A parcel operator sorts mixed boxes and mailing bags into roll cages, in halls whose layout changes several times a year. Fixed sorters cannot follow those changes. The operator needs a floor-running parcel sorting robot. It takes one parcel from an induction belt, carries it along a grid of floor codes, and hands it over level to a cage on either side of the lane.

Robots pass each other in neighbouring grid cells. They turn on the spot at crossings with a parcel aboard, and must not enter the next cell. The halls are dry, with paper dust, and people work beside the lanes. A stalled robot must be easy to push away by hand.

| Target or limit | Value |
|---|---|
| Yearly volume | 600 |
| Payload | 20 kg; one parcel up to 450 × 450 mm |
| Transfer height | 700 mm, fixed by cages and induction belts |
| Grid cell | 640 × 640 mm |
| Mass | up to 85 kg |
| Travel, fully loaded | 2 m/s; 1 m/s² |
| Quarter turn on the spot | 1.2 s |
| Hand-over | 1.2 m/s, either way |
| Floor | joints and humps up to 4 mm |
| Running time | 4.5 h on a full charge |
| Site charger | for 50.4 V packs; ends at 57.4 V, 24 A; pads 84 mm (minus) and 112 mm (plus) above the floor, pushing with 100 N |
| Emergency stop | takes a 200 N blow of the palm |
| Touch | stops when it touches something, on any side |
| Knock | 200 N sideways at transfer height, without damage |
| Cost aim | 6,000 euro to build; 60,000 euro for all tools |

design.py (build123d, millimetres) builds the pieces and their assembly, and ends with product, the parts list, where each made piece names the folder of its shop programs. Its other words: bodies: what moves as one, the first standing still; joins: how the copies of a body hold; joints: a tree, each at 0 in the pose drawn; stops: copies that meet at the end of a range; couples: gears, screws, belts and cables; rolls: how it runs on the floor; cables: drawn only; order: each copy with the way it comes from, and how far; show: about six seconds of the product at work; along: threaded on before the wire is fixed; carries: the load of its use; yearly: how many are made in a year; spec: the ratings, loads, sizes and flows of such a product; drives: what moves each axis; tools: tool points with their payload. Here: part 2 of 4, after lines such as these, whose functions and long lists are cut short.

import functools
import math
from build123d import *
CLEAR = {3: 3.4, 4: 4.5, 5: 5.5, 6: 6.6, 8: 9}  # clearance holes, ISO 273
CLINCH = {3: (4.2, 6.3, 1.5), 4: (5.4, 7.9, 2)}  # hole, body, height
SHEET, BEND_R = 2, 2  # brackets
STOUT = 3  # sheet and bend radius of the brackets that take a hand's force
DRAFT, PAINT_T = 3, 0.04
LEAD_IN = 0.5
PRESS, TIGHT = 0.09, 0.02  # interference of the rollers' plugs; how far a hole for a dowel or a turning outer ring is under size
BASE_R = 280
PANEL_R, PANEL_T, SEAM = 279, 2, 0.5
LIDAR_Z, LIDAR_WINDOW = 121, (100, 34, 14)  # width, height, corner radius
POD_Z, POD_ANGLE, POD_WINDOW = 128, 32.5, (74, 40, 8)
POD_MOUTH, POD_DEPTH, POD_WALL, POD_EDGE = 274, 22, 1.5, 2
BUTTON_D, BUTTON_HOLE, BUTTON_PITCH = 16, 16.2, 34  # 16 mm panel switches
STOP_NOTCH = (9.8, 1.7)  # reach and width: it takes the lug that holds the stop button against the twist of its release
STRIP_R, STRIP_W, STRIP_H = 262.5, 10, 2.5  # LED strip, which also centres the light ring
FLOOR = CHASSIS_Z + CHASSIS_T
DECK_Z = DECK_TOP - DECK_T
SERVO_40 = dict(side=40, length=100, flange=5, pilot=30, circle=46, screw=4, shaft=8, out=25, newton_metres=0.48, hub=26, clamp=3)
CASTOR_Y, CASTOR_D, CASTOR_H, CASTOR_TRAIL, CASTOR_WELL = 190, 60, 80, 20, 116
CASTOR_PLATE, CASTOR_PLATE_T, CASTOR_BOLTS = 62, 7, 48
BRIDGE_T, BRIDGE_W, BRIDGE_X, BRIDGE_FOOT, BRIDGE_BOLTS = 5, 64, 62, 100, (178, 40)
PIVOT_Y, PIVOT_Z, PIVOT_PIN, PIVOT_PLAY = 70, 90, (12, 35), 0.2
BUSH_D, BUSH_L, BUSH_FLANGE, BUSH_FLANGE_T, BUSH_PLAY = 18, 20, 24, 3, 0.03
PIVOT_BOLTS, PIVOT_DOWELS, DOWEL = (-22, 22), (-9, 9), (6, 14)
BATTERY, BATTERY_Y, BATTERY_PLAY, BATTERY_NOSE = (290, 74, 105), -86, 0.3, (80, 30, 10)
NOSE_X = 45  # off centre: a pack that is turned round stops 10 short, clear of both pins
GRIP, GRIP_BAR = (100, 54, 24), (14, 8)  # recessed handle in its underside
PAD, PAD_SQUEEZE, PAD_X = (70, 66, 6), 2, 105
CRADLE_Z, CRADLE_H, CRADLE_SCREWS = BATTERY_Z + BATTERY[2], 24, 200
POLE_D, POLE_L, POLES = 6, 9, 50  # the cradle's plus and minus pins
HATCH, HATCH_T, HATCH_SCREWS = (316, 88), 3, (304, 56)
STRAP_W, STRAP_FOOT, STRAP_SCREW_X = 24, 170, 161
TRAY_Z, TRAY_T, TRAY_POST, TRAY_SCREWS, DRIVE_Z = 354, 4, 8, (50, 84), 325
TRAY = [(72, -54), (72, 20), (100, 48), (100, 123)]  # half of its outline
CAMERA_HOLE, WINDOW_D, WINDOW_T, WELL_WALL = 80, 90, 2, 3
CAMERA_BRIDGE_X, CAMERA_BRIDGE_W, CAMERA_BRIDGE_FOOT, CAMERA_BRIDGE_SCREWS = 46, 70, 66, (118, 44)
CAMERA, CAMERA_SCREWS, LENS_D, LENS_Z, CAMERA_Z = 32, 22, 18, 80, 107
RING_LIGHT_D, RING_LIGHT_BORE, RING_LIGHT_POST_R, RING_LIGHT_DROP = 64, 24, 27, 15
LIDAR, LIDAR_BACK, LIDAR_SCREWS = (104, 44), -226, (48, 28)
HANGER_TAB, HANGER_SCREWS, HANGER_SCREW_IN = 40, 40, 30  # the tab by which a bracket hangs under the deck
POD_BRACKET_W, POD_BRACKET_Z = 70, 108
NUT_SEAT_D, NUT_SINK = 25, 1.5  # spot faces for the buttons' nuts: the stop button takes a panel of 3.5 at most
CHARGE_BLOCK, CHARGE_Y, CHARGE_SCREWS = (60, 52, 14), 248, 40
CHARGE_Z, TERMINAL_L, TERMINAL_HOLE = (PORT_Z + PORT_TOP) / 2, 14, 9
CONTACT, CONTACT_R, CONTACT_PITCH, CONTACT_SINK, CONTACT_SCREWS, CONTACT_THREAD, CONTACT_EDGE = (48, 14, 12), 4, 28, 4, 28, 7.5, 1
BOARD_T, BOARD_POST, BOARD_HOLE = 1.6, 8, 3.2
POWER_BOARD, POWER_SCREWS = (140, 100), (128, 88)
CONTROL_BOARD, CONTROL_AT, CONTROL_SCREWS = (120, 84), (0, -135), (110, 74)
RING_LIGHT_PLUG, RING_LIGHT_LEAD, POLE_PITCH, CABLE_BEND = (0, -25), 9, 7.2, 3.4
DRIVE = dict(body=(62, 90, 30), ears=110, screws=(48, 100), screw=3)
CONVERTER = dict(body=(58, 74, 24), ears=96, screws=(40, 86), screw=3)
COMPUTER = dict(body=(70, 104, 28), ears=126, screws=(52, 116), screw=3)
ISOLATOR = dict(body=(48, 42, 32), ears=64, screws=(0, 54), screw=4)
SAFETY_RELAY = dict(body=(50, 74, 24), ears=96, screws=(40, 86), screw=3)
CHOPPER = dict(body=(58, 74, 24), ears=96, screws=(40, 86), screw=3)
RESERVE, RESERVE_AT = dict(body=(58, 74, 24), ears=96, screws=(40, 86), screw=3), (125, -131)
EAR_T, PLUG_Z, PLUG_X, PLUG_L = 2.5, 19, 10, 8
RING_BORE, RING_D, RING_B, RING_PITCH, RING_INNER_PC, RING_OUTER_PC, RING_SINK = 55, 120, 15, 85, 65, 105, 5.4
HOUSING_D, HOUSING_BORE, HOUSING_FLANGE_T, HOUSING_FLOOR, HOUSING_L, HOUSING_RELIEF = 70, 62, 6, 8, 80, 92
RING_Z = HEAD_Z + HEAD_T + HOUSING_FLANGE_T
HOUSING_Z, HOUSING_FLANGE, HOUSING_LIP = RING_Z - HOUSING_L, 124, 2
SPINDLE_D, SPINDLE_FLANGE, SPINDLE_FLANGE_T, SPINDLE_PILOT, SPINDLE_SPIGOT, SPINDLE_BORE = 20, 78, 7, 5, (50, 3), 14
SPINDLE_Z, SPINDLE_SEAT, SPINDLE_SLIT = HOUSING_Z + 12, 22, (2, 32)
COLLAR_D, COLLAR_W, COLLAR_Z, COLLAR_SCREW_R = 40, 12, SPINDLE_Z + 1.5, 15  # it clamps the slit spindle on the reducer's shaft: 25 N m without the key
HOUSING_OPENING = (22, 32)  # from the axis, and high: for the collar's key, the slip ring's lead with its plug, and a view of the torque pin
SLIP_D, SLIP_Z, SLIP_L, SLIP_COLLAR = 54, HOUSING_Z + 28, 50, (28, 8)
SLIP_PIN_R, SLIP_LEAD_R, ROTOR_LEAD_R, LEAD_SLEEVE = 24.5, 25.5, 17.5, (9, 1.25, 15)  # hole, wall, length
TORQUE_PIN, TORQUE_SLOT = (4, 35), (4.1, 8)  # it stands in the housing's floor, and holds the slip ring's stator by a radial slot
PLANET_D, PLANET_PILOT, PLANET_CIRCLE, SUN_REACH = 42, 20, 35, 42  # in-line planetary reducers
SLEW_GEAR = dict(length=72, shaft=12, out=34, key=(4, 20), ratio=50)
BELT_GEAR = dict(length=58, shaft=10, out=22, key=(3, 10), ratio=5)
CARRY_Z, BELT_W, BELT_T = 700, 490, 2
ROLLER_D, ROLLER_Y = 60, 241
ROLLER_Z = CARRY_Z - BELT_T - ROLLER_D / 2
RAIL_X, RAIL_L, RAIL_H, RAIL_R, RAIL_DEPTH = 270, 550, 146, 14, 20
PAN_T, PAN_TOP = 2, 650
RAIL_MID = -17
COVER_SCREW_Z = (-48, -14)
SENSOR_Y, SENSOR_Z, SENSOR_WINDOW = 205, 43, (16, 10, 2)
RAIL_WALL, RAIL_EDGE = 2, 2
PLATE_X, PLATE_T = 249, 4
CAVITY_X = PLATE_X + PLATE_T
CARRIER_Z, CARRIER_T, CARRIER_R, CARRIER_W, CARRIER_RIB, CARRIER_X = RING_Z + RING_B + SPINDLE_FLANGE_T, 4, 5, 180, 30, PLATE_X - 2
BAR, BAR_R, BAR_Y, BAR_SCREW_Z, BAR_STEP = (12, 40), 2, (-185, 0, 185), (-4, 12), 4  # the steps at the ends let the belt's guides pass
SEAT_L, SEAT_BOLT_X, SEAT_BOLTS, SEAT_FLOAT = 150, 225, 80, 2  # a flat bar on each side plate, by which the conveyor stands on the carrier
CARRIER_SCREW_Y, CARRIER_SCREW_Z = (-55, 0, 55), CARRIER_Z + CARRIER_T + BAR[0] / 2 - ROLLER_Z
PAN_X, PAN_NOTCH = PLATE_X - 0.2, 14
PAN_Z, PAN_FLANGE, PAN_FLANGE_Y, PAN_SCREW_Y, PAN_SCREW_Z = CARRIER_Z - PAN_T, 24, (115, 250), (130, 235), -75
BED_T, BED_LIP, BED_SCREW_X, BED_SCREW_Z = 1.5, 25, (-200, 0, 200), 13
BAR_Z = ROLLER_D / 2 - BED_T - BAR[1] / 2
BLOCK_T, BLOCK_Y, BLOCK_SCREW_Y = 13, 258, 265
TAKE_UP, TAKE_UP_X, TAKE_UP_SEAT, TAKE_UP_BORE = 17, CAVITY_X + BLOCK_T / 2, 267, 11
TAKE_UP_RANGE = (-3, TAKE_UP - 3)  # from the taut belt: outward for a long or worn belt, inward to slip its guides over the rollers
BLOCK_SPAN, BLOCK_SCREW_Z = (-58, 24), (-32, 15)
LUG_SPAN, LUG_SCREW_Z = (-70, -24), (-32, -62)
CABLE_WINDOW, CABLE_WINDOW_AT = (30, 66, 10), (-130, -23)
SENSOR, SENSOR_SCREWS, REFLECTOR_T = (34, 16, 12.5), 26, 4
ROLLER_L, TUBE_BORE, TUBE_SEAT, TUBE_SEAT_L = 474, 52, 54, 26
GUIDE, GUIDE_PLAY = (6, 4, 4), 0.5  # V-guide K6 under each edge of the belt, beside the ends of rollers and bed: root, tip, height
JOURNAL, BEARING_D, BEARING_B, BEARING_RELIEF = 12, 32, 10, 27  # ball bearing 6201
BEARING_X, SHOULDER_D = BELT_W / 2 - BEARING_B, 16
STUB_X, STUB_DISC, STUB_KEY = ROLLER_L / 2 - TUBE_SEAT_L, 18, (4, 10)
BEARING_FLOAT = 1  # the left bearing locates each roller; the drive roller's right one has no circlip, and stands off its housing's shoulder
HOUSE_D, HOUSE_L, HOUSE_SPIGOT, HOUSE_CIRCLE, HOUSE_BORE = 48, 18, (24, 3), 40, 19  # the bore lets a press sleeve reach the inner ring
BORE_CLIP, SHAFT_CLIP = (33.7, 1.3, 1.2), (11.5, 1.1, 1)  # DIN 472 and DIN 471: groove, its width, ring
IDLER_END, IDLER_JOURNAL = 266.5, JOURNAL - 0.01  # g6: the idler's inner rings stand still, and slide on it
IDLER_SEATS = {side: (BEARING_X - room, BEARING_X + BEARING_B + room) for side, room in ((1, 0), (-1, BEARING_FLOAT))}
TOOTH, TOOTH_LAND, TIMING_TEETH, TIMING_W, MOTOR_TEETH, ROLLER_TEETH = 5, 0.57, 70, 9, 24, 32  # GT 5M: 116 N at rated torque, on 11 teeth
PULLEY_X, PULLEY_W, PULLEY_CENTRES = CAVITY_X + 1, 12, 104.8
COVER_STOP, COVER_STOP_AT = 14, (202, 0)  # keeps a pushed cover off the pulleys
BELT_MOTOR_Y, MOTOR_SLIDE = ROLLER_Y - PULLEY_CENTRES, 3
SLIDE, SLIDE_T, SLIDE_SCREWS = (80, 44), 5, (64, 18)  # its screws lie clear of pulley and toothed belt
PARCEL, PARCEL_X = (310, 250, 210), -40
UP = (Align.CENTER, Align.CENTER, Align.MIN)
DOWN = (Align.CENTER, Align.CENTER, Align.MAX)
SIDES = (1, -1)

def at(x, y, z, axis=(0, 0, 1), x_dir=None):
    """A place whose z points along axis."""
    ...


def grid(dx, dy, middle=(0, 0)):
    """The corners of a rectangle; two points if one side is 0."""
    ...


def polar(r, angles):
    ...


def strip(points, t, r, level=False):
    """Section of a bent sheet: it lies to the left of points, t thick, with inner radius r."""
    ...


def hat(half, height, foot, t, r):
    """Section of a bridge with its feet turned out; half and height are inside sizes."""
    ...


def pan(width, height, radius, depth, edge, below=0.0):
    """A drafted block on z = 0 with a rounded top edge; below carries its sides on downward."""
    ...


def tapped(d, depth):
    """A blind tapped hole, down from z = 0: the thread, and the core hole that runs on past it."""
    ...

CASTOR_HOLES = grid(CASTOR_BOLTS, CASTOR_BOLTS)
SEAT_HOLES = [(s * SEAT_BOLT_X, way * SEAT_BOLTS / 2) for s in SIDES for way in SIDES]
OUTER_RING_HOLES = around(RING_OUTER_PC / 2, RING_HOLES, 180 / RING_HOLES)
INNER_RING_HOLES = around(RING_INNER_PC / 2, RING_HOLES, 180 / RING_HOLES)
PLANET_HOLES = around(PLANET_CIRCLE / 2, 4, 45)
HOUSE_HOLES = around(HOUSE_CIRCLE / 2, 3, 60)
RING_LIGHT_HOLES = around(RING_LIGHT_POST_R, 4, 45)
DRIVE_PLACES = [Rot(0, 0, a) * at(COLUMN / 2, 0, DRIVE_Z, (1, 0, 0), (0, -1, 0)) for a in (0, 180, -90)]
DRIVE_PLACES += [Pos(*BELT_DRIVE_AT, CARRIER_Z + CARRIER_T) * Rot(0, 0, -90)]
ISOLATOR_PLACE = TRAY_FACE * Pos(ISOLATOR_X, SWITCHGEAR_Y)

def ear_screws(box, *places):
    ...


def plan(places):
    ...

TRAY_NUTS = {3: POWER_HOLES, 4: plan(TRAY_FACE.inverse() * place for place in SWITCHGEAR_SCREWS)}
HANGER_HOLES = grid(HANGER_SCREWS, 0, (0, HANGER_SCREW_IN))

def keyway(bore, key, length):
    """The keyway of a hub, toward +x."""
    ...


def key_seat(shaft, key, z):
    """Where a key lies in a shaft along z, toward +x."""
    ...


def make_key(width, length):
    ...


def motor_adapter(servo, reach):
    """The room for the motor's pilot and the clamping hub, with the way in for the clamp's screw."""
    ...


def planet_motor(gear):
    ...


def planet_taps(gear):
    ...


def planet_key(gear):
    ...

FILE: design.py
def make_planet_housing(gear):
    with BuildPart() as housing:
        Cylinder(PLANET_D / 2, gear["length"], align=DOWN)
        with BuildSketch(Plane(planet_motor(gear))):
            RectangleRounded(PLANET_D + 0.2, PLANET_D + 0.2, 3)
        extrude(amount=20)
        Cylinder(PLANET_PILOT / 2 - 0.01, 2, align=UP)
        Hole(gear["shaft"] / 2 + 0.1)
        with Locations((0, 0, -12)):
            Cylinder(15.5, 12, align=DOWN, mode=Mode.SUBTRACT)  # planet stages
        with Locations(planet_motor(gear)):
            add(motor_adapter(SERVO_40, SUN_REACH), mode=Mode.SUBTRACT)
        with Locations(*planet_taps(gear)):
            Cylinder(4 / 2, 9, align=DOWN, mode=Mode.SUBTRACT)
    return housing.part


def make_planet_output(gear):
    with BuildPart() as shaft:
        with Locations((0, 0, gear["out"])):
            Cylinder(gear["shaft"] / 2 - 0.01, gear["out"] + gear["length"] - 30, align=DOWN)
        with Locations((0, 0, -12.1)):
            Cylinder(15, 11.8, align=DOWN)  # planet carrier
        with Locations(planet_motor(gear)):
            Cylinder(SERVO_40["shaft"] / 2 - 0.3, SUN_REACH + 0.2, align=UP, mode=Mode.SUBTRACT)
        with Locations(planet_key(gear)):
            add(make_key(*gear["key"]), mode=Mode.SUBTRACT)
    return shaft.part


# ================================================================== castors
CASTOR_AXLE = at(0, CASTOR_TRAIL, CASTOR_D / 2 - CASTOR_H, (1, 0, 0))
CASTOR_TAPS = [Pos(x, y) for x, y in CASTOR_HOLES]


def make_castor_plate():
    with BuildPart() as plate:
        with BuildSketch():
            RectangleRounded(CASTOR_PLATE, CASTOR_PLATE, 6)
        extrude(amount=-CASTOR_PLATE_T)
        Cylinder(26, 12, align=DOWN)  # upper race
        Cylinder(7, 15, align=DOWN)  # king pin
        with Locations((0, 0, -15)):
            Cylinder(10, 2, align=DOWN)
        with Locations(*CASTOR_TAPS):
            Hole(6 / 2)
    return plate.part


def make_castor_fork():
    with BuildPart() as fork:
        with Locations((0, 0, -12.05)):
            Cylinder(26, 6.5, align=DOWN)  # lower race
        with BuildSketch(Plane.YZ):
            with Locations((0, -17)):
                Rectangle(46, 2)
            with Locations((CASTOR_TRAIL, CASTOR_D / 2 - CASTOR_H)):
                Circle(12)
            make_hull()
        extrude(amount=6, both=True)
        Hole(7.1, 15)
        with Locations((0, 0, -14.95)):
            Cylinder(10.1, 2.1, align=DOWN, mode=Mode.SUBTRACT)
        with Locations(CASTOR_AXLE):
            Hole(5.1, 7)
    return fork.part


def make_castor_wheels():
    with BuildPart() as wheels:
        with Locations(CASTOR_AXLE):
            with Locations((0, 0, 15), (0, 0, -15)):
                Cylinder(CASTOR_D / 2, 16)
        fillet(wheels.edges().filter_by(GeomType.CIRCLE), 3)
        with Locations(CASTOR_AXLE):
            Cylinder(5, 48)
            with Locations((0, 0, 8.2), (0, 0, -8.2)):
                Cylinder(9, 4)
    return wheels.part


def make_castor_bridge():
    with BuildPart() as bridge:
        with BuildSketch(Plane.XZ):
            add(hat(BRIDGE_X, CASTOR_H - FLOOR, BRIDGE_FOOT, BRIDGE_T, BRIDGE_T))
        extrude(amount=BRIDGE_W / 2, both=True)
        with Locations(*CASTOR_HOLES, *grid(*BRIDGE_BOLTS)):
            Hole(CLEAR[6] / 2)
    return bridge.part


def make_tube(outside, bore, length):
    with BuildPart() as tube:
        Cylinder(outside / 2, length, align=UP)
        Hole(bore / 2)
    return tube.part


def make_bush():
    with BuildPart() as bush:
        Cylinder(BUSH_FLANGE / 2, BUSH_FLANGE_T, align=UP)
        Cylinder(BUSH_D / 2, BUSH_L - BUSH_FLANGE_T, align=DOWN)
        chamfer(bush.edges().sort_by(Axis.Z)[0], 0.4)
        Hole(PIVOT_PIN[0] / 2)
    return bush.part


# ================================================================== battery, sensors and boards
BATTERY_SOCKET_X, BATTERY_SOCKET_Z = (112, -112), 150
CRADLE_TAPS = [Pos(x, y, CRADLE_H) for x, y in grid(CRADLE_SCREWS, 0)]


def make_battery():
    with BuildPart() as battery:
        with BuildSketch():
            RectangleRounded(*BATTERY[:2], 4)
        extrude(amount=BATTERY[2])
        with BuildSketch(Plane.XY.offset(BATTERY[2])):  # its plug, which also centres it in the cradle
            with Locations((NOSE_X, 0)):
                RectangleRounded(*BATTERY_NOSE[:2], 4)
        extrude(amount=BATTERY_NOSE[2])
        chamfer(battery.edges().group_by(Axis.Z)[-1], 2)
        with Locations(*[(x, y, BATTERY[2] + BATTERY_NOSE[2]) for x, y in grid(POLES, 0, (NOSE_X, 0))]):
            Hole(POLE_D / 2, POLE_L)
        with BuildSketch():
            RectangleRounded(*GRIP[:2], 8)
        extrude(amount=GRIP[2], mode=Mode.SUBTRACT)
        Box(GRIP[0], *GRIP_BAR, align=UP)
    return battery.part


def make_battery_cradle():
    with BuildPart() as cradle:
        with BuildSketch():
            RectangleRounded(*BATTERY[:2], 4)
        extrude(amount=CRADLE_H)
        fillet(cradle.edges().group_by(Axis.Z)[-1], 3)
        with BuildSketch():
            with Locations((NOSE_X, 0)):
                RectangleRounded(BATTERY_NOSE[0] + 2 * BATTERY_PLAY, BATTERY_NOSE[1] + 2 * BATTERY_PLAY, 4)
        extrude(amount=BATTERY_NOSE[2] + 1, mode=Mode.SUBTRACT)
        with Locations(*[(x, BATTERY[1] / 2, BATTERY_SOCKET_Z - CRADLE_Z) for x in BATTERY_SOCKET_X]):
            Box(30, 16, 12)  # keyed sockets: load, and the charge contacts' return
        with Locations(*CRADLE_TAPS):
            Hole(5 / 2, 10)
    return cradle.part


def make_cradle_pin():
    with BuildPart() as pin:
        Cylinder(POLE_D / 2, POLE_L, align=DOWN)
        chamfer(pin.edges().sort_by(Axis.Z)[0], 1)
    return pin.part


def make_battery_hatch():
    with BuildPart() as hatch:
        with BuildSketch():
            RectangleRounded(*HATCH, 6)
        extrude(amount=HATCH_T)
        with GridLocations(*HATCH_SCREWS, 2, 2):
            Hole(CLEAR[5] / 2)
    return hatch.part


def make_battery_strap():
    with BuildPart() as strap:
        with BuildSketch(Plane.XZ):
            add(hat(BATTERY[0] / 2 + 1, CRADLE_Z + CRADLE_H - FLOOR, STRAP_FOOT, SHEET, BEND_R))
        extrude(amount=STRAP_W / 2, both=True)
        with Locations(*grid(2 * STRAP_SCREW_X, 0), *grid(CRADLE_SCREWS, 0)):
            Hole(CLEAR[5] / 2)
    return strap.part


def make_battery_pad():
    with BuildPart() as pad:
        with BuildSketch():
            RectangleRounded(*PAD[:2], 6)
        extrude(amount=PAD[2])
    return pad.part


def make_electronics_tray():
    """It stands off the back of the column; its face lies on z = 0."""
    with BuildPart() as tray:
        with BuildSketch() as outline:
            Polygon(*TRAY, *[(-x, y) for x, y in TRAY[::-1]], align=None)
            fillet(outline.vertices(), 6)
        extrude(amount=-TRAY_T)
        for d, holes in ((CLEAR[4], grid(*TRAY_SCREWS)), (CLINCH[3][0], TRAY_NUTS[3]), (CLINCH[4][0], TRAY_NUTS[4])):
            with Locations(*holes):
                Hole(d / 2)
    return tray.part


def make_camera_bridge():
    with BuildPart() as bridge:
        with BuildSketch(Plane.XZ):
            add(hat(CAMERA_BRIDGE_X, CAMERA_Z - SHEET - FLOOR, CAMERA_BRIDGE_FOOT, SHEET, BEND_R))
        extrude(amount=CAMERA_BRIDGE_W / 2, both=True)
        Hole(LENS_D / 2 + 1)
        with BuildSketch():  # slots, to set the camera over the turning axis
            with Locations(*grid(*CAMERA_BRIDGE_SCREWS)):
                SlotCenterToCenter(4, CLEAR[4], rotation=90)
        extrude(amount=SHEET, mode=Mode.SUBTRACT)
        for d, holes in ((CLEAR[3], grid(CAMERA_SCREWS, CAMERA_SCREWS)), (CLINCH[3][0], RING_LIGHT_HOLES), (RING_LIGHT_LEAD, [RING_LIGHT_PLUG])):
            with Locations(*holes):
                Hole(d / 2)
    return bridge.part


def make_camera_well():
    """It shuts the bay off from the chassis's hole, through which lens and window are wiped."""
    return make_tube(WINDOW_D, WINDOW_D - 2 * WELL_WALL, LENS_Z - FLOOR)


def make_camera_window():
    """An opal ring under the lamp. The lens reaches through it, and so sees no mirror image of the LEDs."""
    return make_tube(WINDOW_D, LENS_D + 0.6, WINDOW_T)


CAMERA_TAPS = [at(x, y, 0, (0, 0, -1)) for x, y in grid(CAMERA_SCREWS, CAMERA_SCREWS)]


def make_camera():
    with BuildPart() as camera:
        with BuildSketch():
            RectangleRounded(CAMERA, CAMERA, 3)
        extrude(amount=30)
        Cylinder(LENS_D / 2, CAMERA_Z - LENS_Z, align=DOWN)
        with Locations((CAMERA / 2, 0, 22)):
            Box(12, 14, 8)  # socket
        with Locations(*CAMERA_TAPS):
            Cylinder(3 / 2, 6, align=DOWN, mode=Mode.SUBTRACT)
    return camera.part


LIDAR_TAPS = [at(x, 0, z, (0, 1, 0)) for x, z in grid(*LIDAR_SCREWS)]


def make_lidar():
    """Its back lies on y = 0; the curved window follows the band."""
    with BuildPart() as lidar:
        with BuildSketch():
            Rectangle(LIDAR[0], 60, align=(Align.CENTER, Align.MAX))
            with Locations((0, -LIDAR_BACK)):
                Circle(PANEL_R - PANEL_T - 5, mode=Mode.INTERSECT)
        extrude(amount=LIDAR[1] / 2, both=True)
        fillet(lidar.edges().filter_by(Axis.Z), 4)
        Cylinder(6, 8, rotation=(90, 0, 0))  # socket
        with Locations(*LIDAR_TAPS):
            Cylinder(3 / 2, 7, align=DOWN, mode=Mode.SUBTRACT)
    return lidar.part


def make_lidar_bracket():
    """It lies on the front castor's bridge, under the castor's screws."""
    face, middle = LIDAR_BACK + CASTOR_Y, LIDAR_Z - CASTOR_H - BRIDGE_T
    with BuildPart() as bracket:
        with BuildSketch(Plane.YZ):
            add(strip([(face, middle + LIDAR[1] / 2), (face, 0), (BRIDGE_W / 2, 0)], SHEET, BEND_R))
        extrude(amount=BRIDGE_W / 2 + 3, both=True)
        with Locations(*CASTOR_HOLES):
            Hole(CLEAR[6] / 2)
        with Locations(at(0, face, middle, (0, -1, 0), (1, 0, 0))):
            Hole(8, SHEET)
            with GridLocations(*LIDAR_SCREWS, 2, 2):
                Hole(CLEAR[3] / 2, SHEET)
    return bracket.part


def hanger(width, bottom):
    with BuildPart() as bracket:
        with BuildSketch(Plane.YZ):
            add(strip([(HANGER_TAB, 0), (0, 0), (0, bottom - DECK_Z)], STOUT, STOUT))
        extrude(amount=width / 2, both=True)
        with Locations(*HANGER_HOLES):
            Hole(CLINCH[4][0] / 2)
    return bracket.part


def make_pod_bracket():
    with BuildPart() as bracket:
        add(hanger(POD_BRACKET_W, POD_BRACKET_Z))
        with Locations(at(0, STOUT, POD_Z - DECK_Z, (0, 1, 0), (1, 0, 0))):
            with GridLocations(BUTTON_PITCH, 0, 2, 1):
                CounterBoreHole(BUTTON_HOLE / 2, NUT_SEAT_D / 2, NUT_SINK, STOUT)
    return bracket.part


def make_charge_bracket():
    with BuildPart() as bracket:
        add(hanger(CHARGE_BLOCK[0], CHARGE_Z - CHARGE_BLOCK[1] / 2 - 2))
        face = at(0, 0, CHARGE_Z - DECK_Z, (0, -1, 0), (1, 0, 0))
        with BuildSketch(Plane(face)):  # the contacts' screws stand well clear of the steel
            with GridLocations(0, CONTACT_PITCH, 1, 2):
                SlotCenterToCenter(CONTACT_SCREWS, 16)
        extrude(amount=-STOUT, mode=Mode.SUBTRACT)
        with Locations(face):
            with GridLocations(CHARGE_SCREWS, 0, 2, 1):
                Hole(CLEAR[4] / 2, STOUT)
    return bracket.part


def make_charge_block():
    with BuildPart() as block:
        with BuildSketch():
            RectangleRounded(*CHARGE_BLOCK[:2], 3)
        extrude(amount=CHARGE_BLOCK[2])
        with BuildSketch(Plane.XY.offset(CHARGE_BLOCK[2])):
            with GridLocations(0, CONTACT_PITCH, 1, 2):
                RectangleRounded(CONTACT[0] + 0.4, CONTACT[1] + 0.4, CONTACT_R)
        extrude(amount=-CONTACT_SINK, mode=Mode.SUBTRACT)
        with GridLocations(CONTACT_SCREWS, CONTACT_PITCH, 2, 2):
            Hole(CLEAR[4] / 2)
        with GridLocations(0, CONTACT_PITCH, 1, 2):  # the terminal posts seat on the copper, so that no current hangs on a clamp through plastic
            Hole(TERMINAL_HOLE / 2)
        with GridLocations(CHARGE_SCREWS, 0, 2, 1):
            Hole(4 / 2)
    return block.part


CONTACT_HOLES = [(0, 0), *grid(CONTACT_SCREWS, 0)]


def make_charge_contact():
    with BuildPart() as contact:
        with BuildSketch():
            RectangleRounded(*CONTACT[:2], CONTACT_R)
        extrude(amount=CONTACT[2])
        chamfer(contact.edges().group_by(Axis.Z)[-1], CONTACT_EDGE)
        with Locations(*[at(x, y, 0, (0, 0, -1)) for x, y in CONTACT_HOLES]):
            add(tapped(4, CONTACT_THREAD), mode=Mode.SUBTRACT)
    return contact.part


def bare_board(size, screws):
    with BuildPart() as board:
        with BuildSketch():
            RectangleRounded(*size, 3)
        extrude(amount=BOARD_T)
        with GridLocations(*screws, 2, 2):
            Hole(BOARD_HOLE / 2)
    return board.part


def make_power_board():
    return bare_board(POWER_BOARD, POWER_SCREWS)


def make_control_board():
    return bare_board(CONTROL_BOARD, CONTROL_SCREWS)


def make_ring_light():
    with BuildPart() as board:
        add(make_tube(RING_LIGHT_D, RING_LIGHT_BORE, BOARD_T))
        with Locations(*RING_LIGHT_HOLES):
            Hole(BOARD_HOLE / 2)
    return board.part


def eared_box(box):
    with BuildPart() as case:
        Box(*box["body"], align=UP)
        fillet(case.edges().group_by(Axis.Z)[-1], 2)
        with BuildSketch():
            RectangleRounded(box["body"][0], box["ears"], 3)
        extrude(amount=EAR_T)
        with Locations(*grid(*box["screws"])):
            Hole(CLEAR[box["screw"]] / 2)
    return case.part


def make_servo_drive():
    with BuildPart() as drive:
        add(eared_box(DRIVE))
        with Locations((0, 0, DRIVE["body"][2])):
            with GridLocations(7, 0, 7, 1):
                Box(3.5, DRIVE["body"][1] - 12, 8, mode=Mode.SUBTRACT)  # cooling ribs
        with Locations((0, 0, PLUG_Z)):  # keyed plugs: supply with CAN, and inputs, at -y; motor with brake, and encoder, at +y
            with GridLocations(2 * PLUG_X, DRIVE["body"][1] + PLUG_L, 2, 2):
                Box(17, PLUG_L, 11)
    return drive.part


def make_converter():
    with BuildPart() as converter:
        add(eared_box(CONVERTER))
        with Locations((0, 0, PLUG_Z - 3)):
            Box(24, CONVERTER["body"][1] + 2 * PLUG_L, 10)  # sockets at both ends
    return converter.part


def make_safety_relay():
    with BuildPart() as relay:
        add(eared_box(SAFETY_RELAY))
        with Locations((0, 0, PLUG_Z - 3)):
            Box(3 * PLUG_X, SAFETY_RELAY["body"][1] + 2 * PLUG_L, 10)  # sockets at both ends
    return relay.part


def make_chopper():
    with BuildPart() as chopper:
        add(eared_box(CHOPPER))
        with Locations((0, 0, CHOPPER["body"][2])):
            with GridLocations(7, 0, 7, 1):
                Box(3.5, CHOPPER["body"][1] - 12, 8, mode=Mode.SUBTRACT)  # cooling ribs
        with Locations((PLUG_X, CHOPPER["body"][1] / 2, PLUG_Z - 3)):
            Box(14, 2 * PLUG_L, 10)  # socket
    return chopper.part


def make_reserve_battery():
    with BuildPart() as reserve:
        add(eared_box(RESERVE))
        with Locations((-RESERVE["body"][0] / 2, 0, PLUG_Z - 3)):
            Box(PLUG_L, 16, 10)  # socket
    return reserve.part


COMPUTER_PORTS, ANTENNA_X = (-36, -12, 12, 36), 35


def make_computer():
    with BuildPart() as computer:
        add(eared_box(COMPUTER))
        with Locations(*[(-COMPUTER["body"][0] / 2, y, PLUG_Z) for y in COMPUTER_PORTS]):
            Box(PLUG_L, 16, 11)
    return computer.part


def make_antenna():
    with BuildPart() as antenna:
        Cylinder(4.5, 46, align=UP)
        fillet(antenna.edges().sort_by(Axis.Z)[-1], 3)
    return antenna.part


STUD_Y, STUD_H = 12, 8


def make_studded(box):
    """A contactor or fuse holder, with its two terminal studs on top."""
    with BuildPart() as unit:
        add(eared_box(box))
        with Locations(*[(0, s * STUD_Y, box["body"][2]) for s in SIDES]):
            Cylinder(5, 3, align=UP)
            Cylinder(2.5, STUD_H, align=UP)
    return unit.part


KNOB_STEM, KNOB_CAM = (12, 10), (20, 6)
KNOB_PLACE = ISOLATOR_PLACE * Pos(0, 0, ISOLATOR["body"][2])


def make_isolator():
    """Its terminals lie inside the case."""
    with BuildPart() as case:
        add(eared_box(ISOLATOR))
        with Locations((0, 0, ISOLATOR["body"][2])):
            Hole(KNOB_STEM[0] / 2 + 0.05, KNOB_STEM[1])
        with Locations((0, 0, ISOLATOR["body"][2] - KNOB_STEM[1] + 0.05)):
            Cylinder(KNOB_CAM[0] / 2 + 0.1, KNOB_CAM[1] + 0.2, align=DOWN, mode=Mode.SUBTRACT)
    return case.part


def make_isolator_knob():
    with BuildPart() as knob:
        Cylinder(17, 4, align=UP)
        with BuildSketch():
            SlotOverall(32, 9)
        extrude(amount=18)
        fillet(knob.edges().group_by(Axis.Z)[-1], 2)
        Cylinder(KNOB_STEM[0] / 2, KNOB_STEM[1], align=DOWN)
        with Locations((0, 0, -KNOB_STEM[1])):
            Cylinder(KNOB_CAM[0] / 2, KNOB_CAM[1], align=DOWN)
    return knob.part


def make_light_strip():
    with BuildPart() as ring:
        add(make_tube(2 * STRIP_R + STRIP_W, 2 * STRIP_R - STRIP_W, STRIP_H))
        Box(6, BASE_R, 2 * STRIP_H, align=(Align.CENTER, Align.MAX, Align.MIN), mode=Mode.SUBTRACT)
    return ring.part


# Panel switches seat on z = 0; the pod and its bracket lie between them and their nuts.
BUTTON_THREAD, BUTTON_DEEP, BUTTON_TRAVEL = 15, 33, 2.5
STOP_THREAD, STOP_DEEP, STOP_TRAVEL = 9.5, 34, 4
NUT_START = 2  # where a nut stands on its thread as sold
NUT_FITTED = Pos(0, 0, NUT_START - POD_WALL - STOUT + NUT_SINK)


def make_button_body():
    with BuildPart() as body:
        Cylinder(9, 2, align=UP)
        chamfer(body.edges().sort_by(Axis.Z)[-1], 0.8)
        Cylinder(BUTTON_D / 2, BUTTON_THREAD, align=DOWN)
        Cylinder(BUTTON_D / 2 - 1, BUTTON_DEEP - 7, align=DOWN)
        with GridLocations(4, 0, 3, 1):
            Box(0.5, 2.8, BUTTON_DEEP, align=DOWN)
        with Locations((0, 0, -3.1)):
            Cylinder(6.1, 6, align=UP, mode=Mode.SUBTRACT)
    return body.part


def make_button_cap():
    with BuildPart() as cap:
        with Locations((0, 0, -0.5)):
            Cylinder(6, 2.8, align=UP)
        fillet(cap.edges().sort_by(Axis.Z)[-1], 0.25)
    return cap.part


def make_button_nut():
    with BuildPart() as nut:
        with BuildSketch(Plane.XY.offset(-NUT_START)):
            RegularPolygon(9, 6, major_radius=False)
            Circle(BUTTON_D / 2, mode=Mode.SUBTRACT)
        extrude(amount=-3)
    return nut.part


def make_stop_nut():
    with BuildPart() as nut:
        with BuildSketch(Plane.XY.offset(-NUT_START)):
            Circle(10)
            Circle(BUTTON_D / 2, mode=Mode.SUBTRACT)
            with PolarLocations(10, 12):
                Circle(1, mode=Mode.SUBTRACT)
        extrude(amount=-4)
    return nut.part


def make_stop_body():
    with BuildPart() as body:
        Cylinder(10, 5, align=UP)
        fillet(body.edges().sort_by(Axis.Z)[-1], 1.2)
        Cylinder(BUTTON_D / 2, STOP_THREAD, align=DOWN)
        Box(STOP_NOTCH[0] - 0.3, STOP_NOTCH[1] - 0.2, POD_WALL - 0.1, align=(Align.MIN, Align.CENTER, Align.MAX))  # lug
        with Locations((0, 0, 5)):
            Cylinder(6.7, 5, align=DOWN, mode=Mode.SUBTRACT)
    return body.part


def make_stop_head():
    with BuildPart() as head:
        with Locations((0, 0, 13)):
            Cylinder(15, 14, align=UP)
        fillet(head.edges().sort_by(Axis.Z)[-1], 7)
        fillet(head.edges().sort_by(Axis.Z)[0], 1.5)
        with Locations((0, 0, 4)):
            Cylinder(6.55, 12, align=UP)
    return head.part


def make_blanking_plug():
    """It shuts the spare hole beside the rear stop button; the pod's floor lies on z = 0."""
    grip = POD_WALL + STOUT - NUT_SINK
    with BuildPart() as plug:
        with Locations((0, 0, 1), (0, 0, -grip - 1)):
            Cylinder(BUTTON_HOLE / 2 + 1, 2)
        Cylinder(BUTTON_HOLE / 2, grip, align=DOWN)
    return plug.part


def make_stop_contacts():
    with BuildPart() as contacts:
        with Locations((0, 0, -STOP_THREAD)):
            Box(20, 20, 6, align=DOWN)
            with GridLocations(8.8, 0, 2, 1):
                Box(8.5, 17.8, 18.5, align=DOWN)
            with GridLocations(8.8, 13, 2, 2):
                Box(2.8, 0.5, STOP_DEEP - STOP_THREAD, align=DOWN)
    return contacts.part


# ================================================================== slew axis
def make_slew_housing():
    """A cup that hangs in the column; the reducer is screwed under its floor, at z = 0."""
    with BuildPart() as housing:
        Cylinder(HOUSING_D / 2, HOUSING_L, align=UP)
        with Locations((0, 0, HOUSING_L)):
            Cylinder(HOUSING_FLANGE / 2, HOUSING_FLANGE_T, align=DOWN)
            add(make_tube(HOUSING_FLANGE, RING_D + 0.02, HOUSING_LIP))  # H7: it centres the bearing on the reducer's pilot
        chamfer(housing.edges().group_by(Axis.Z)[0] + housing.edges().group_by(Axis.Z)[-1], LEAD_IN)
        with Locations((0, 0, HOUSING_L)):
            CounterBoreHole(PLANET_PILOT / 2, HOUSING_BORE / 2, HOUSING_L - HOUSING_FLOOR)  # H7
            Cylinder(HOUSING_RELIEF / 2, 1, align=DOWN, mode=Mode.SUBTRACT)  # clears the bearing's inner ring
        for d, holes in ((CLEAR[5], OUTER_RING_HOLES), (CLEAR[4], PLANET_HOLES), (TORQUE_PIN[0] - TIGHT, [(0, SLIP_PIN_R)])):
            with Locations(*holes):
                Hole(d / 2)
        with Locations((HOUSING_OPENING[0], 0)):
            Box(HOUSING_D, HOUSING_D, HOUSING_OPENING[1], align=(Align.MIN, Align.CENTER, Align.MIN), mode=Mode.SUBTRACT)
    return housing.part


def make_spindle():
    """Its flange lies on the bearing's inner ring at z = 0."""
    length = RING_Z + RING_B - SPINDLE_Z
    with BuildPart() as spindle:
        Cylinder(SPINDLE_FLANGE / 2, SPINDLE_FLANGE_T, align=UP)
        Cylinder(SPINDLE_SPIGOT[0] / 2, SPINDLE_FLANGE_T + SPINDLE_SPIGOT[1], align=UP)
        Cylinder(RING_BORE / 2 - 0.01, SPINDLE_PILOT, align=DOWN)
        Cylinder(SPINDLE_D / 2 - 0.02, length, align=DOWN)
        with Locations((0, 0, SPINDLE_SEAT - length)):
            Cylinder(SPINDLE_BORE / 2, 2 * length, align=UP, mode=Mode.SUBTRACT)
            Cone(0, SPINDLE_BORE / 2, SPINDLE_BORE / 2 * math.tan(math.radians(20)), align=DOWN, mode=Mode.SUBTRACT)  # the drill's point
        Hole(SLEW_GEAR["shaft"] / 2)  # H7
        rims = spindle.edges().filter_by(GeomType.CIRCLE)
        chamfer(rims.group_by(Axis.Z)[0] + rims.group_by(Axis.Z)[-1] + rims.filter_by_position(Axis.Z, -SPINDLE_PILOT, -SPINDLE_PILOT).sort_by(SortBy.RADIUS)[-1:], LEAD_IN)
        with Locations((0, 0, -length)):
            add(keyway(SLEW_GEAR["shaft"], SLEW_GEAR["key"][0], SPINDLE_SEAT), mode=Mode.SUBTRACT)
        with BuildSketch(Plane.XZ):
            with Locations((0, -length)):
                SlotOverall(2 * SPINDLE_SLIT[1], SPINDLE_SLIT[0], rotation=90)
        extrude(amount=SPINDLE_D, both=True, mode=Mode.SUBTRACT)
        for d, holes in ((CLEAR[5], INNER_RING_HOLES), (LEAD_SLEEVE[0], [(ROTOR_LEAD_R, 0)])):
            with Locations(*holes):
                Hole(d / 2)
    return spindle.part


COLLAR_SEAT = at(4, COLLAR_SCREW_R, COLLAR_W / 2, (1, 0, 0))


def make_clamp_collar():
    with BuildPart() as collar:
        add(make_tube(COLLAR_D, SPINDLE_D - 0.04, COLLAR_W))
        Box(2, COLLAR_D, COLLAR_W, align=(Align.CENTER, Align.MIN, Align.MIN), mode=Mode.SUBTRACT)
        with Locations(COLLAR_SEAT):
            Cylinder(4.5, COLLAR_D, align=UP, mode=Mode.SUBTRACT)
            Cylinder(CLEAR[5] / 2, COLLAR_SEAT.position.X, align=DOWN, mode=Mode.SUBTRACT)
            Hole(5 / 2, COLLAR_D)
    return collar.part


def make_slew_outer_ring():
    p, h, c = RING_PITCH / 2, 4.2, RING_B / 2
    with BuildPart() as ring:
        with BuildSketch(Plane.XZ):  # the V is the rollers' track
            Polygon((p + 0.25, 0), (RING_D / 2, 0), (RING_D / 2, RING_B), (p + 0.25, RING_B), (p + 0.25, c + h), (p + 0.25 + h, c), (p + 0.25, c - h), align=None)
        revolve(axis=Axis.Z)
        with Locations(*[(x, y, RING_B) for x, y in OUTER_RING_HOLES]):
            CounterBoreHole(CLEAR[5] / 2, 4.75, RING_SINK)
    return ring.part


INNER_RING_TAPS = [Pos(x, y, RING_B) for x, y in INNER_RING_HOLES]


def make_slew_inner_ring():
    p, h, c = RING_PITCH / 2, 4.2, RING_B / 2
    with BuildPart() as ring:
        with BuildSketch(Plane.XZ):  # the ridge is the row of crossed rollers
            Polygon((RING_BORE / 2, 0), (p - 0.25, 0), (p - 0.25, c - h), (p, c - h), (p + h, c), (p, c + h), (p - 0.25, c + h), (p - 0.25, RING_B), (RING_BORE / 2, RING_B), align=None)
        revolve(axis=Axis.Z)
        with Locations(*INNER_RING_TAPS):
            Hole(5 / 2)
    return ring.part


SLIP_TAPS = [at(0, s * SLIP_COLLAR[0] / 2, SLIP_L + SLIP_COLLAR[1] / 2, (0, s, 0)) for s in SIDES]


def make_slip_stator():
    with BuildPart() as stator:
        add(make_tube(SLIP_D, 42.2, SLIP_L))
        with Locations((0, 0, SLIP_L / 2)):
            Cylinder(23.1, 30.2, mode=Mode.SUBTRACT)
        with BuildSketch():
            with Locations((0, SLIP_D / 2)):
                SlotCenterToCenter(SLIP_D - 2 * SLIP_PIN_R + 0.6, TORQUE_SLOT[0], rotation=90)
        extrude(amount=TORQUE_SLOT[1], mode=Mode.SUBTRACT)
    return stator.part


def make_slip_rotor():
    with BuildPart() as rotor:
        Cylinder(21, SLIP_L, align=UP)
        with Locations((0, 0, SLIP_L / 2)):
            Cylinder(23, 30)  # the stack of rings
        Cylinder(SLIP_COLLAR[0] / 2, SLIP_L + SLIP_COLLAR[1], align=UP)
        Hole(SPINDLE_D / 2)
        with Locations(*SLIP_TAPS):
            Hole(3 / 2, 5)
    return rotor.part


# ================================================================== conveyor
def make_carrier():
    """The left seat bar's dowel places the conveyor; the right one's runs in a slot, and sets its heading."""
    half = CARRIER_W / 2
    with BuildPart() as carrier:
        with BuildSketch(Plane.YZ):
            add(strip([(-half, CARRIER_RIB), (-half, 0), (half, 0), (half, CARRIER_RIB)], CARRIER_T, CARRIER_R))
        extrude(amount=CARRIER_X, both=True)
        Hole(SPINDLE_SPIGOT[0] / 2 + 0.2)
        for d, holes in ((CLEAR[5], INNER_RING_HOLES), (3, plan(ear_screws(DRIVE, DRIVE_PLACES[3])))):
            with Locations(*holes):
                Hole(d / 2)
        with BuildSketch():
            for d, holes in ((CLEAR[6], SEAT_HOLES[:2]), (DOWEL[0] + 0.2, [(SEAT_BOLT_X, 0)])):
                with Locations(*holes):
                    Circle(d / 2)
                with Locations(*[(-x, y) for x, y in holes]):
                    SlotCenterToCenter(SEAT_FLOAT, d)
        extrude(amount=CARRIER_T, mode=Mode.SUBTRACT)
    return carrier.part


def make_seat_bar():
    """It lies against the side plate at x = 0, and on the carrier at z = 0."""
    with BuildPart() as bar:
        with BuildSketch(Plane.XZ):
            RectangleRounded(BAR[1], BAR[0], BAR_R, align=(Align.MAX, Align.MIN))
        extrude(amount=SEAT_L / 2, both=True)
        with Locations((SEAT_BOLT_X - PLATE_X, 0)):
            Hole((DOWEL[0] - TIGHT) / 2)
            with GridLocations(0, SEAT_BOLTS, 1, 2):
                Hole(6 / 2)
        with Locations(*[at(0, y, BAR[0] / 2, (1, 0, 0)) for y in CARRIER_SCREW_Y]):
            add(tapped(5, 14), mode=Mode.SUBTRACT)
    return bar.part

def make_underpan():
    """Half of the pan; its end wall guards the nip under the roller."""
    first, last = PAN_FLANGE_Y
    with BuildPart() as sheet:
        with BuildSketch(Plane.YZ):
            add(strip([(-RAIL_L / 2, PAN_TOP - PAN_Z), (-RAIL_L / 2, 0), (-SEAM, 0)], PAN_T, PAN_T))
        extrude(amount=PLATE_X - SEAM, both=True)
        with Locations(*[(s * PLATE_X, -(first + last) / 2) for s in SIDES]):  # bend reliefs
            Box(6 * PAN_T, last - first + 4, 4 * PAN_T, mode=Mode.SUBTRACT)
        with BuildSketch(Plane.XZ.offset(first)):
            add(strip([(-PAN_X, PAN_FLANGE), (-PAN_X, 0), (PAN_X, 0), (PAN_X, PAN_FLANGE)], PAN_T, PAN_T))
        extrude(amount=last - first)
        Hole(SPINDLE_FLANGE / 2 + 3)
        with BuildSketch():  # it slides past the heads of the seat bolts
            with GridLocations(2 * SEAT_BOLT_X, 0, 2, 1):
                SlotCenterToCenter(SEAT_BOLTS, PAN_NOTCH, rotation=90)
        extrude(amount=PAN_T, mode=Mode.SUBTRACT)
        with Locations(*[at(0, -y, ROLLER_Z + PAN_SCREW_Z - PAN_Z, (1, 0, 0)) for y in PAN_SCREW_Y]):
            Hole(CLINCH[4][0] / 2)
    return sheet.part


# Holes of the side plates, as (y, height).
BAR_HOLES = [(y, z) for y in BAR_Y for z in BAR_SCREW_Z]
CARRIER_HOLES = [(y, CARRIER_SCREW_Z) for y in CARRIER_SCREW_Y]
PAN_HOLES = [(s * y, PAN_SCREW_Z) for s in (-1, 1) for y in PAN_SCREW_Y]
SENSOR_HOLES = [(s * SENSOR_Y + way * SENSOR_SCREWS / 2, SENSOR_Z) for s in SIDES for way in SIDES]
BLOCK_HOLES = [(-BLOCK_SCREW_Y, z) for z in BLOCK_SCREW_Z] + [(BLOCK_SCREW_Y, z) for z in LUG_SCREW_Z]
ROLLER_HOLES = [(ROLLER_Y + y, z) for y, z in HOUSE_HOLES]
MOTOR_HOLES = [(BELT_MOTOR_Y + y, z) for y, z in PLANET_HOLES]
SLIDE_HOLES = grid(*SLIDE_SCREWS, (BELT_MOTOR_Y, 0))


def side_plate(side):
    """Its inner face lies on x = 0, with the rollers' axes at z = 0."""
    gap = RAIL_WALL + SEAM
    with BuildPart() as plate:
        with BuildSketch(Plane.YZ):
            with Locations((0, RAIL_MID)):
                RectangleRounded(RAIL_L - 2 * gap, RAIL_H - 2 * gap, RAIL_R - gap)
            with Locations((sum(TAKE_UP_RANGE) / 2 - ROLLER_Y, 0)):
                SlotCenterToCenter(TAKE_UP, JOURNAL + 0.2, mode=Mode.SUBTRACT)
            with Locations(*grid(2 * SENSOR_Y, 0, (0, SENSOR_Z))):
                RectangleRounded(*SENSOR_WINDOW, mode=Mode.SUBTRACT)
            for d, holes in ((HOUSE_SPIGOT[0] + 0.3, [(ROLLER_Y, 0)]), (CLEAR[6], BAR_HOLES), (CLEAR[5], CARRIER_HOLES), (CLEAR[4], PAN_HOLES), (3, SENSOR_HOLES)):
                with Locations(*holes):
                    Circle(d / 2, mode=Mode.SUBTRACT)
        extrude(amount=side * PLATE_T, dir=(1, 0, 0))
        with Locations(*[at(0, y, z, (-side, 0, 0)) for y, z in BLOCK_HOLES], *[at(side * PLATE_T, y, z, (side, 0, 0)) for y, z in ROLLER_HOLES]):
            CounterSinkHole(CLEAR[4] / 2, 4.5, PLATE_T, 90)
    return plate.part


def make_left_side_plate():
    with BuildPart() as plate:
        add(side_plate(1))
        with BuildSketch(Plane.YZ):
            with Locations((BELT_MOTOR_Y, 0)):  # the reducer slides to tension the toothed belt
                SlotCenterToCenter(MOTOR_SLIDE, BELT_GEAR["shaft"] + 4)
            with Locations(COVER_STOP_AT):
                Circle(3 / 2)
            with Locations(*SLIDE_HOLES):
                SlotCenterToCenter(MOTOR_SLIDE, CLEAR[4])
            with Locations(CABLE_WINDOW_AT):
                RectangleRounded(*CABLE_WINDOW)
        extrude(amount=PLATE_T, mode=Mode.SUBTRACT)
    return plate.part


def make_motor_slide():
    """The belt's reducer is screwed under it, at z = 0."""
    with BuildPart() as plate:
        with BuildSketch():
            RectangleRounded(*SLIDE, 5)
        extrude(amount=SLIDE_T)
        Hole(PLANET_PILOT / 2 + 0.15)
        with GridLocations(*SLIDE_SCREWS, 2, 2):
            Hole(4 / 2)
        with Locations(*[(x, y, SLIDE_T) for x, y in PLANET_HOLES]):
            CounterSinkHole(CLEAR[4] / 2, 4.5, SLIDE_T, 90)
    return plate.part


def make_right_side_plate():
    return side_plate(-1)


RAIL_ROOM = (RAIL_L - 2 * RAIL_WALL, RAIL_H - 2 * RAIL_WALL, RAIL_R - RAIL_WALL, RAIL_DEPTH - RAIL_WALL, RAIL_EDGE)
RAIL_RIM_X, LEAN = RAIL_X - RAIL_DEPTH, math.tan(math.radians(DRAFT))


def rail_place(side):
    return at(side * RAIL_RIM_X, 0, ROLLER_Z + RAIL_MID, (side, 0, 0), (0, side, 0))


def rail_seats(side):
    """The screws in a cover's end walls: two at the idler's end, one at the other."""
    depth = TAKE_UP_X - RAIL_RIM_X
    return [at(end * (RAIL_L / 2 - depth * LEAN), z - RAIL_MID, depth, (end, 0, LEAN))
            for end, heights in ((-side, COVER_SCREW_Z), (side, COVER_SCREW_Z[:1])) for z in heights]


def make_rail_cover(side):
    with BuildPart() as cover:
        add(pan(RAIL_L, RAIL_H, RAIL_R, RAIL_DEPTH, RAIL_EDGE + RAIL_WALL))
        add(pan(*RAIL_ROOM, 1), mode=Mode.SUBTRACT)
        with Locations(*rail_seats(side)):
            Hole(CLEAR[3] / 2, 2 * RAIL_WALL)
        with Locations(at(-side * RAIL_L / 2, -RAIL_MID, TAKE_UP_X - RAIL_RIM_X, (1, 0, 0))):  # for the take-up screw's key
            Hole(3.5, 2 * RAIL_WALL)
    return cover.part


def make_left_rail_cover():
    return make_rail_cover(1)


def make_right_rail_cover():
    return make_rail_cover(-1)


# One bevelled bar, which fits the covers' drafted ends: x out from the side plate, y toward the rail's end.
BLOCK_W = RAIL_L / 2 - RAIL_WALL - (CAVITY_X - RAIL_RIM_X) * LEAN - BLOCK_Y
BLOCK_SECTION = [(0, 0), (BLOCK_T, 0), (BLOCK_T, BLOCK_W - BLOCK_T * LEAN), (0, BLOCK_W)]


def rail_block(span, screws, cover_screws, hand):
    with BuildPart() as block:
        with BuildSketch(Plane.XY.offset(span[0])):
            Polygon(*[(hand * x, y) for x, y in BLOCK_SECTION][::hand], align=None)
        extrude(amount=span[1] - span[0])
        with Locations(*[at(0, BLOCK_SCREW_Y - BLOCK_Y, z, (1, 0, 0)) for z in screws]):
            Hole(4 / 2)
        x = BLOCK_T / 2 - RAIL_WALL * LEAN  # in line with the cover's holes
        with Locations(*[at(hand * x, BLOCK_W - x * LEAN, z, (hand * LEAN, 1, 0)) for z in cover_screws]):
            add(tapped(3, 8), mode=Mode.SUBTRACT)
    return block.part


def make_take_up_block(hand):
    with BuildPart() as block:
        add(rail_block(BLOCK_SPAN, BLOCK_SCREW_Z, COVER_SCREW_Z, hand))
        with Locations(at(hand * BLOCK_T / 2, BLOCK_W, 0, (0, 1, 0))):
            CounterBoreHole(CLEAR[6] / 2, TAKE_UP_BORE / 2, BLOCK_Y + BLOCK_W - TAKE_UP_SEAT)
    return block.part


def make_cover_lug(hand):
    return rail_block(LUG_SPAN, LUG_SCREW_Z, COVER_SCREW_Z[:1], hand)


def make_cross_member():
    with BuildPart() as bar:
        with BuildSketch(Plane.YZ):
            RectangleRounded(*BAR, BAR_R)
        extrude(amount=PLATE_X, both=True)
        with Locations(*[(s * PLATE_X, 0, BAR[1] / 2) for s in SIDES]):
            Box(2 * PLATE_X - ROLLER_L, BAR[0], 2 * BAR_STEP, mode=Mode.SUBTRACT)
        with Locations(*[at(s * PLATE_X, 0, z - BAR_Z, (s, 0, 0)) for s in SIDES for z in BAR_SCREW_Z]):
            add(tapped(6, 15), mode=Mode.SUBTRACT)
        with Locations(*[at(x, 0, BED_SCREW_Z - BAR_Z, (0, 1, 0)) for x in BED_SCREW_X]):
            Hole(4 / 2)
    return bar.part


BED_END = BAR_Y[-1] + BAR[0] / 2 + BED_T


def make_slider_bed():
    with BuildPart() as bed:
        with BuildSketch(Plane.YZ):
            add(strip([(BED_END, -BED_LIP), (BED_END, 0), (-BED_END, 0), (-BED_END, -BED_LIP)], BED_T, BED_T))
        extrude(amount=ROLLER_L / 2 - 1, both=True)
        with Locations(*[at(x, 0, BED_SCREW_Z - ROLLER_D / 2, (0, 1, 0)) for x in BED_SCREW_X]):
            Hole(CLEAR[4] / 2)
    return bed.part


def make_roller_tube():
    """Its chamfered ends steer the belt by its guides."""
    r, end = ROLLER_D / 2, ROLLER_L / 2
    half = [(TUBE_BORE / 2, STUB_X), (TUBE_SEAT / 2, STUB_X), (TUBE_SEAT / 2, end - LEAD_IN), (TUBE_SEAT / 2 + LEAD_IN, end), (r - LEAD_IN, end), (r, end - LEAD_IN)]
    with BuildPart() as tube:
        with BuildSketch(Plane.XZ):
            Polygon(*[(x, -z) for x, z in half], *half[::-1], align=None)
        revolve(axis=Axis.Z)
    return tube.part


STUB_KEY_AT = key_seat(JOURNAL, STUB_KEY, PULLEY_X + PULLEY_W / 2 - STUB_X)


def stub(shoulder, end):
    with BuildPart() as shaft:
        Cylinder((TUBE_SEAT + PRESS) / 2, STUB_DISC, align=UP)
        Cylinder(SHOULDER_D / 2, shoulder - STUB_X, align=UP)
        Cylinder(JOURNAL / 2, end - STUB_X, align=UP)  # k6
        chamfer(shaft.edges().group_by(Axis.Z)[0] + shaft.edges().group_by(Axis.Z)[-1], LEAD_IN)
    return shaft.part


def make_plain_stub():
    return stub(BEARING_X - BEARING_FLOAT, BEARING_X + BEARING_B)


def make_drive_stub():
    with BuildPart() as shaft:
        add(stub(BEARING_X, PULLEY_X + PULLEY_W))
        with Locations(STUB_KEY_AT):
            add(make_key(*STUB_KEY), mode=Mode.SUBTRACT)
    return shaft.part


def make_bearing_housing():
    """It lies on the side plate at z = 0, and reaches into the roller's end."""
    seat = BEARING_X + BEARING_B - PLATE_X
    with BuildPart() as housing:
        Cylinder(HOUSE_D / 2, HOUSE_L, align=DOWN)
        Cylinder(HOUSE_SPIGOT[0] / 2, HOUSE_SPIGOT[1], align=UP)
        Hole(HOUSE_BORE / 2)
        with Locations((0, 0, seat)):
            Cylinder(BEARING_D / 2, HOUSE_L, align=DOWN, mode=Mode.SUBTRACT)  # H7
            Cylinder(BEARING_RELIEF / 2, 1, align=UP, mode=Mode.SUBTRACT)
        with Locations((0, 0, seat - BEARING_B)):
            Cylinder(BORE_CLIP[0] / 2, BORE_CLIP[1], align=DOWN, mode=Mode.SUBTRACT)
        chamfer(housing.edges().group_by(Axis.Z)[0] + housing.edges().group_by(Axis.Z)[-1].sort_by(SortBy.RADIUS)[-1:], LEAD_IN)
        with Locations(*HOUSE_HOLES):
            add(tapped(4, 9.5), mode=Mode.SUBTRACT)
    return housing.part


def make_idler_cap():
    length = BEARING_X + BEARING_B - STUB_X
    with BuildPart() as cap:
        Cylinder((TUBE_SEAT + PRESS) / 2, TUBE_SEAT_L, align=UP)
        Cylinder(HOUSE_D / 2, length, align=UP)  # under the belt's guide
        with Locations((0, 0, length)):
            CounterBoreHole(BEARING_RELIEF / 2, (BEARING_D - TIGHT) / 2, BEARING_B)  # N7
        chamfer(cap.edges().group_by(Axis.Z)[0] + cap.edges().group_by(Axis.Z)[-1], LEAD_IN)
    return cap.part


def make_idler_shaft():
    with BuildPart() as shaft:
        for side, (shoulder, _) in IDLER_SEATS.items():
            Cylinder(SHOULDER_D / 2, shoulder, align=UP if side > 0 else DOWN)
        Cylinder(IDLER_JOURNAL / 2, 2 * IDLER_END)
        chamfer(shaft.edges().group_by(Axis.Z)[0] + shaft.edges().group_by(Axis.Z)[-1], LEAD_IN)
        with Locations(*[at(0, 0, s * groove, (0, 0, s)) for s, (_, groove) in IDLER_SEATS.items()]):
            add(make_tube(SHOULDER_D, SHAFT_CLIP[0], SHAFT_CLIP[1]), mode=Mode.SUBTRACT)
        with Locations(*[at(0, 0, s * TAKE_UP_X, (1, 0, 0)) for s in SIDES]):
            Hole(6 / 2)
    return shaft.part


def make_belt():
    root, tip, height = GUIDE
    with BuildPart() as belt:
        with BuildSketch(Plane.YZ):
            SlotCenterToCenter(2 * ROLLER_Y, ROLLER_D + 2 * BELT_T)
            SlotCenterToCenter(2 * ROLLER_Y, ROLLER_D, mode=Mode.SUBTRACT)
        extrude(amount=BELT_W / 2, both=True)
        for side in SIDES:
            with BuildSketch(Plane.XZ.offset(ROLLER_Y)) as section:
                with Locations((side * (ROLLER_L / 2 + GUIDE_PLAY + root / 2), ROLLER_D / 2)):
                    Polygon((-tip / 2, -height), (tip / 2, -height), (root / 2, 0), (-root / 2, 0), align=None)
            run = extrude(section.sketch, amount=-2 * ROLLER_Y, mode=Mode.PRIVATE)
            turn = revolve(section.sketch.faces(), Axis((0, -ROLLER_Y, 0), (1, 0, 0)), 180, mode=Mode.PRIVATE)
            with Locations(Rot(0, 0, 0), Rot(180, 0, 0)):
                add([run, turn])
    return belt.part


def pitch_radius(teeth):
    return teeth * TOOTH / (2 * math.pi)


def pulley_tap(bore):
    """The set screw's head, a quarter turn from the key."""
    return at(0, bore / 2 + 4, PULLEY_W / 2, (0, 1, 0))


def make_pulley(teeth, bore, key):
    tip = pitch_radius(teeth) - TOOTH_LAND
    with BuildPart() as pulley:
        with BuildSketch():
            Circle(tip)
            with PolarLocations(tip, teeth, 90):
                SlotOverall(4.32, 3.1, mode=Mode.SUBTRACT)
        extrude(amount=PULLEY_W)
        with Locations((0, 0, 0), (0, 0, PULLEY_W - 1)):
            Cylinder(tip + 2.5, 1, align=UP)
        Hole(bore / 2)
        add(keyway(bore, key, PULLEY_W), mode=Mode.SUBTRACT)
        with Locations(at(0, 0, PULLEY_W / 2, (0, 1, 0))):
            Cylinder(3 / 2, 2 * tip, align=UP, mode=Mode.SUBTRACT)
    return pulley.part


def make_timing_belt():
    """Its back, round the motor's pulley at the origin and the roller's along x; the teeth lie in the pulleys' grooves."""
    small, large = pitch_radius(MOTOR_TEETH), pitch_radius(ROLLER_TEETH)
    slant = math.degrees(math.asin((large - small) / PULLEY_CENTRES))
    with BuildPart() as belt:
        for grow, mode in ((1.17, Mode.ADD), (-TOOTH_LAND, Mode.SUBTRACT)):
            (x0, y0), (x1, y1) = (polar(r + grow, [90 + slant])[0] for r in (small, large))
            x1 += PULLEY_CENTRES
            with BuildSketch():
                with BuildLine():
                    Line((x0, -y0), (x1, -y1))
                    ThreePointArc((x1, -y1), (PULLEY_CENTRES + large + grow, 0), (x1, y1))
                    Line((x1, y1), (x0, y0))
                    ThreePointArc((x0, y0), (-small - grow, 0), (x0, -y0))
                make_face()
            extrude(amount=TIMING_W / 2, both=True, mode=mode)
    return belt.part


def make_light_barrier(thickness):
    """The sensor or its reflector: it lies on z = 0 and looks through the side plate."""
    with BuildPart() as unit:
        with BuildSketch():
            RectangleRounded(*SENSOR[:2], 2)
        extrude(amount=thickness)
        with BuildSketch():
            RectangleRounded(SENSOR_WINDOW[0] - 1, SENSOR_WINDOW[1] - 1, SENSOR_WINDOW[2])
        extrude(amount=1 - PLATE_T)
        with GridLocations(SENSOR_SCREWS, 0, 2, 1):
            Hole(CLEAR[3] / 2)
    return unit.part


def make_parcel():
    width, depth, height = PARCEL
    with BuildPart() as parcel:
        for z, full in ((0, 0.72), (0.4, 1), (1, 0.74)):
            with BuildSketch(Plane.XY.offset(z * height)):
                RectangleRounded(full * width, full * depth, 30)
        loft(ruled=True)
    return parcel.part


# ================================================================== standard parts
SOCKET_HEADS = {3: (5.5, 2.5), 4: (7, 3), 5: (8.5, 4), 6: (10, 5), 8: (13, 6)}  # ISO 4762: head, key
BUTTON_HEADS = {3: (5.7, 2), 4: (7.6, 2.5), 5: (9.5, 3), 6: (10.5, 4), 8: (14, 5)}  # ISO 7380: head, key


@functools.cache
def make_screw(name):
    standard, size = name.split()
    d, length = map(int, size[1:].split("x"))
    tip = [(0, -length), (0.39 * d, -length), (d / 2, 0.11 * d - length)]
    key = (SOCKET_HEADS if standard == "ISO4762" else BUTTON_HEADS)[d][1] * (0.75 if standard == "ISO4026" else 1)
    with BuildPart() as screw:
        with BuildSketch(Plane.XZ):
            if standard == "ISO4762":
                r, top = SOCKET_HEADS[d][0] / 2, d
                Polygon(*tip, (d / 2, 0), (r, 0), (r, 0.9 * top), (r - 0.1 * top, top), (0, top), align=None)
            elif standard == "ISO7380":
                r, top = BUTTON_HEADS[d][0] / 2, 0.55 * d
                with BuildLine():
                    Polyline((0.42 * r, top), (0, top), *tip, (d / 2, 0), (r, 0), (r, 0.15 * top))
                    RadiusArc((r, 0.15 * top), (0.42 * r, top), -1.3 * r)
                make_face()
            elif standard == "ISO10642":
                top = 0
                Polygon(*tip, (d / 2, -0.62 * d), (1.12 * d, 0), (0, 0), align=None)
            else:
                top = 0
                Polygon(*tip, (d / 2, 0), (0, 0), align=None)
        revolve(axis=Axis.Z)
        with BuildSketch(Plane.XY.offset(top)):
            RegularPolygon(key / 2, 6, major_radius=False)
        extrude(amount=-0.45 * d, mode=Mode.SUBTRACT)
    return screw.part


def make_hexagon(flats, height, thread, stud=0):
    """A nut, or a standoff with a stud below z = 0 and a tapped hole in its top."""
    with BuildPart() as hexagon:
        with BuildSketch():
            RegularPolygon(flats / 2, 6, major_radius=False)
        extrude(amount=height)
        if stud:
            Cylinder(thread / 2, stud, align=DOWN)
        with Locations((0, 0, height)):
            Hole(thread / 2, standoff_depth(thread, height) if stud else height)
    return hexagon.part


def standoff_depth(thread, height):
    return min(2.5 * thread, height - 1.5)


def make_lock_nut():
    with BuildPart() as nut:
        add(make_hexagon(13, 6.8, 8))
        add(make_tube(12, 8, 9.2))
    return nut.part


def make_clinch_nut(thread):
    with BuildPart() as nut:
        Cylinder(CLINCH[thread][1] / 2, CLINCH[thread][2], align=UP)
        Cylinder(CLINCH[thread][0] / 2, 0.9, align=DOWN)
        Hole(thread / 2)
    return nut.part


def make_dowel(d, length):
    with BuildPart() as pin:
        Cylinder(d / 2, length, align=UP)
        chamfer(pin.edges().filter_by(GeomType.CIRCLE), 0.6)
    return pin.part


def make_shaft_circlip():
    inner = SHAFT_CLIP[0] / 2
    with BuildPart() as clip:
        with BuildSketch():
            with Locations((0, 0.35)):
                Circle(inner + 1.45)
            with Locations((0, -0.6 * inner)):
                Rectangle(10.1, 2 * inner, align=(Align.CENTER, Align.MAX))  # lugs
            Circle(inner + 3.3, mode=Mode.INTERSECT)
            Circle(inner, mode=Mode.SUBTRACT)
            Rectangle(3.3, 2 * inner, align=(Align.CENTER, Align.MAX), mode=Mode.SUBTRACT)
            with Locations(*grid(6.7, 0, (0, -6.5))):
                Circle(0.85, mode=Mode.SUBTRACT)
        extrude(amount=SHAFT_CLIP[2])
    return clip.part
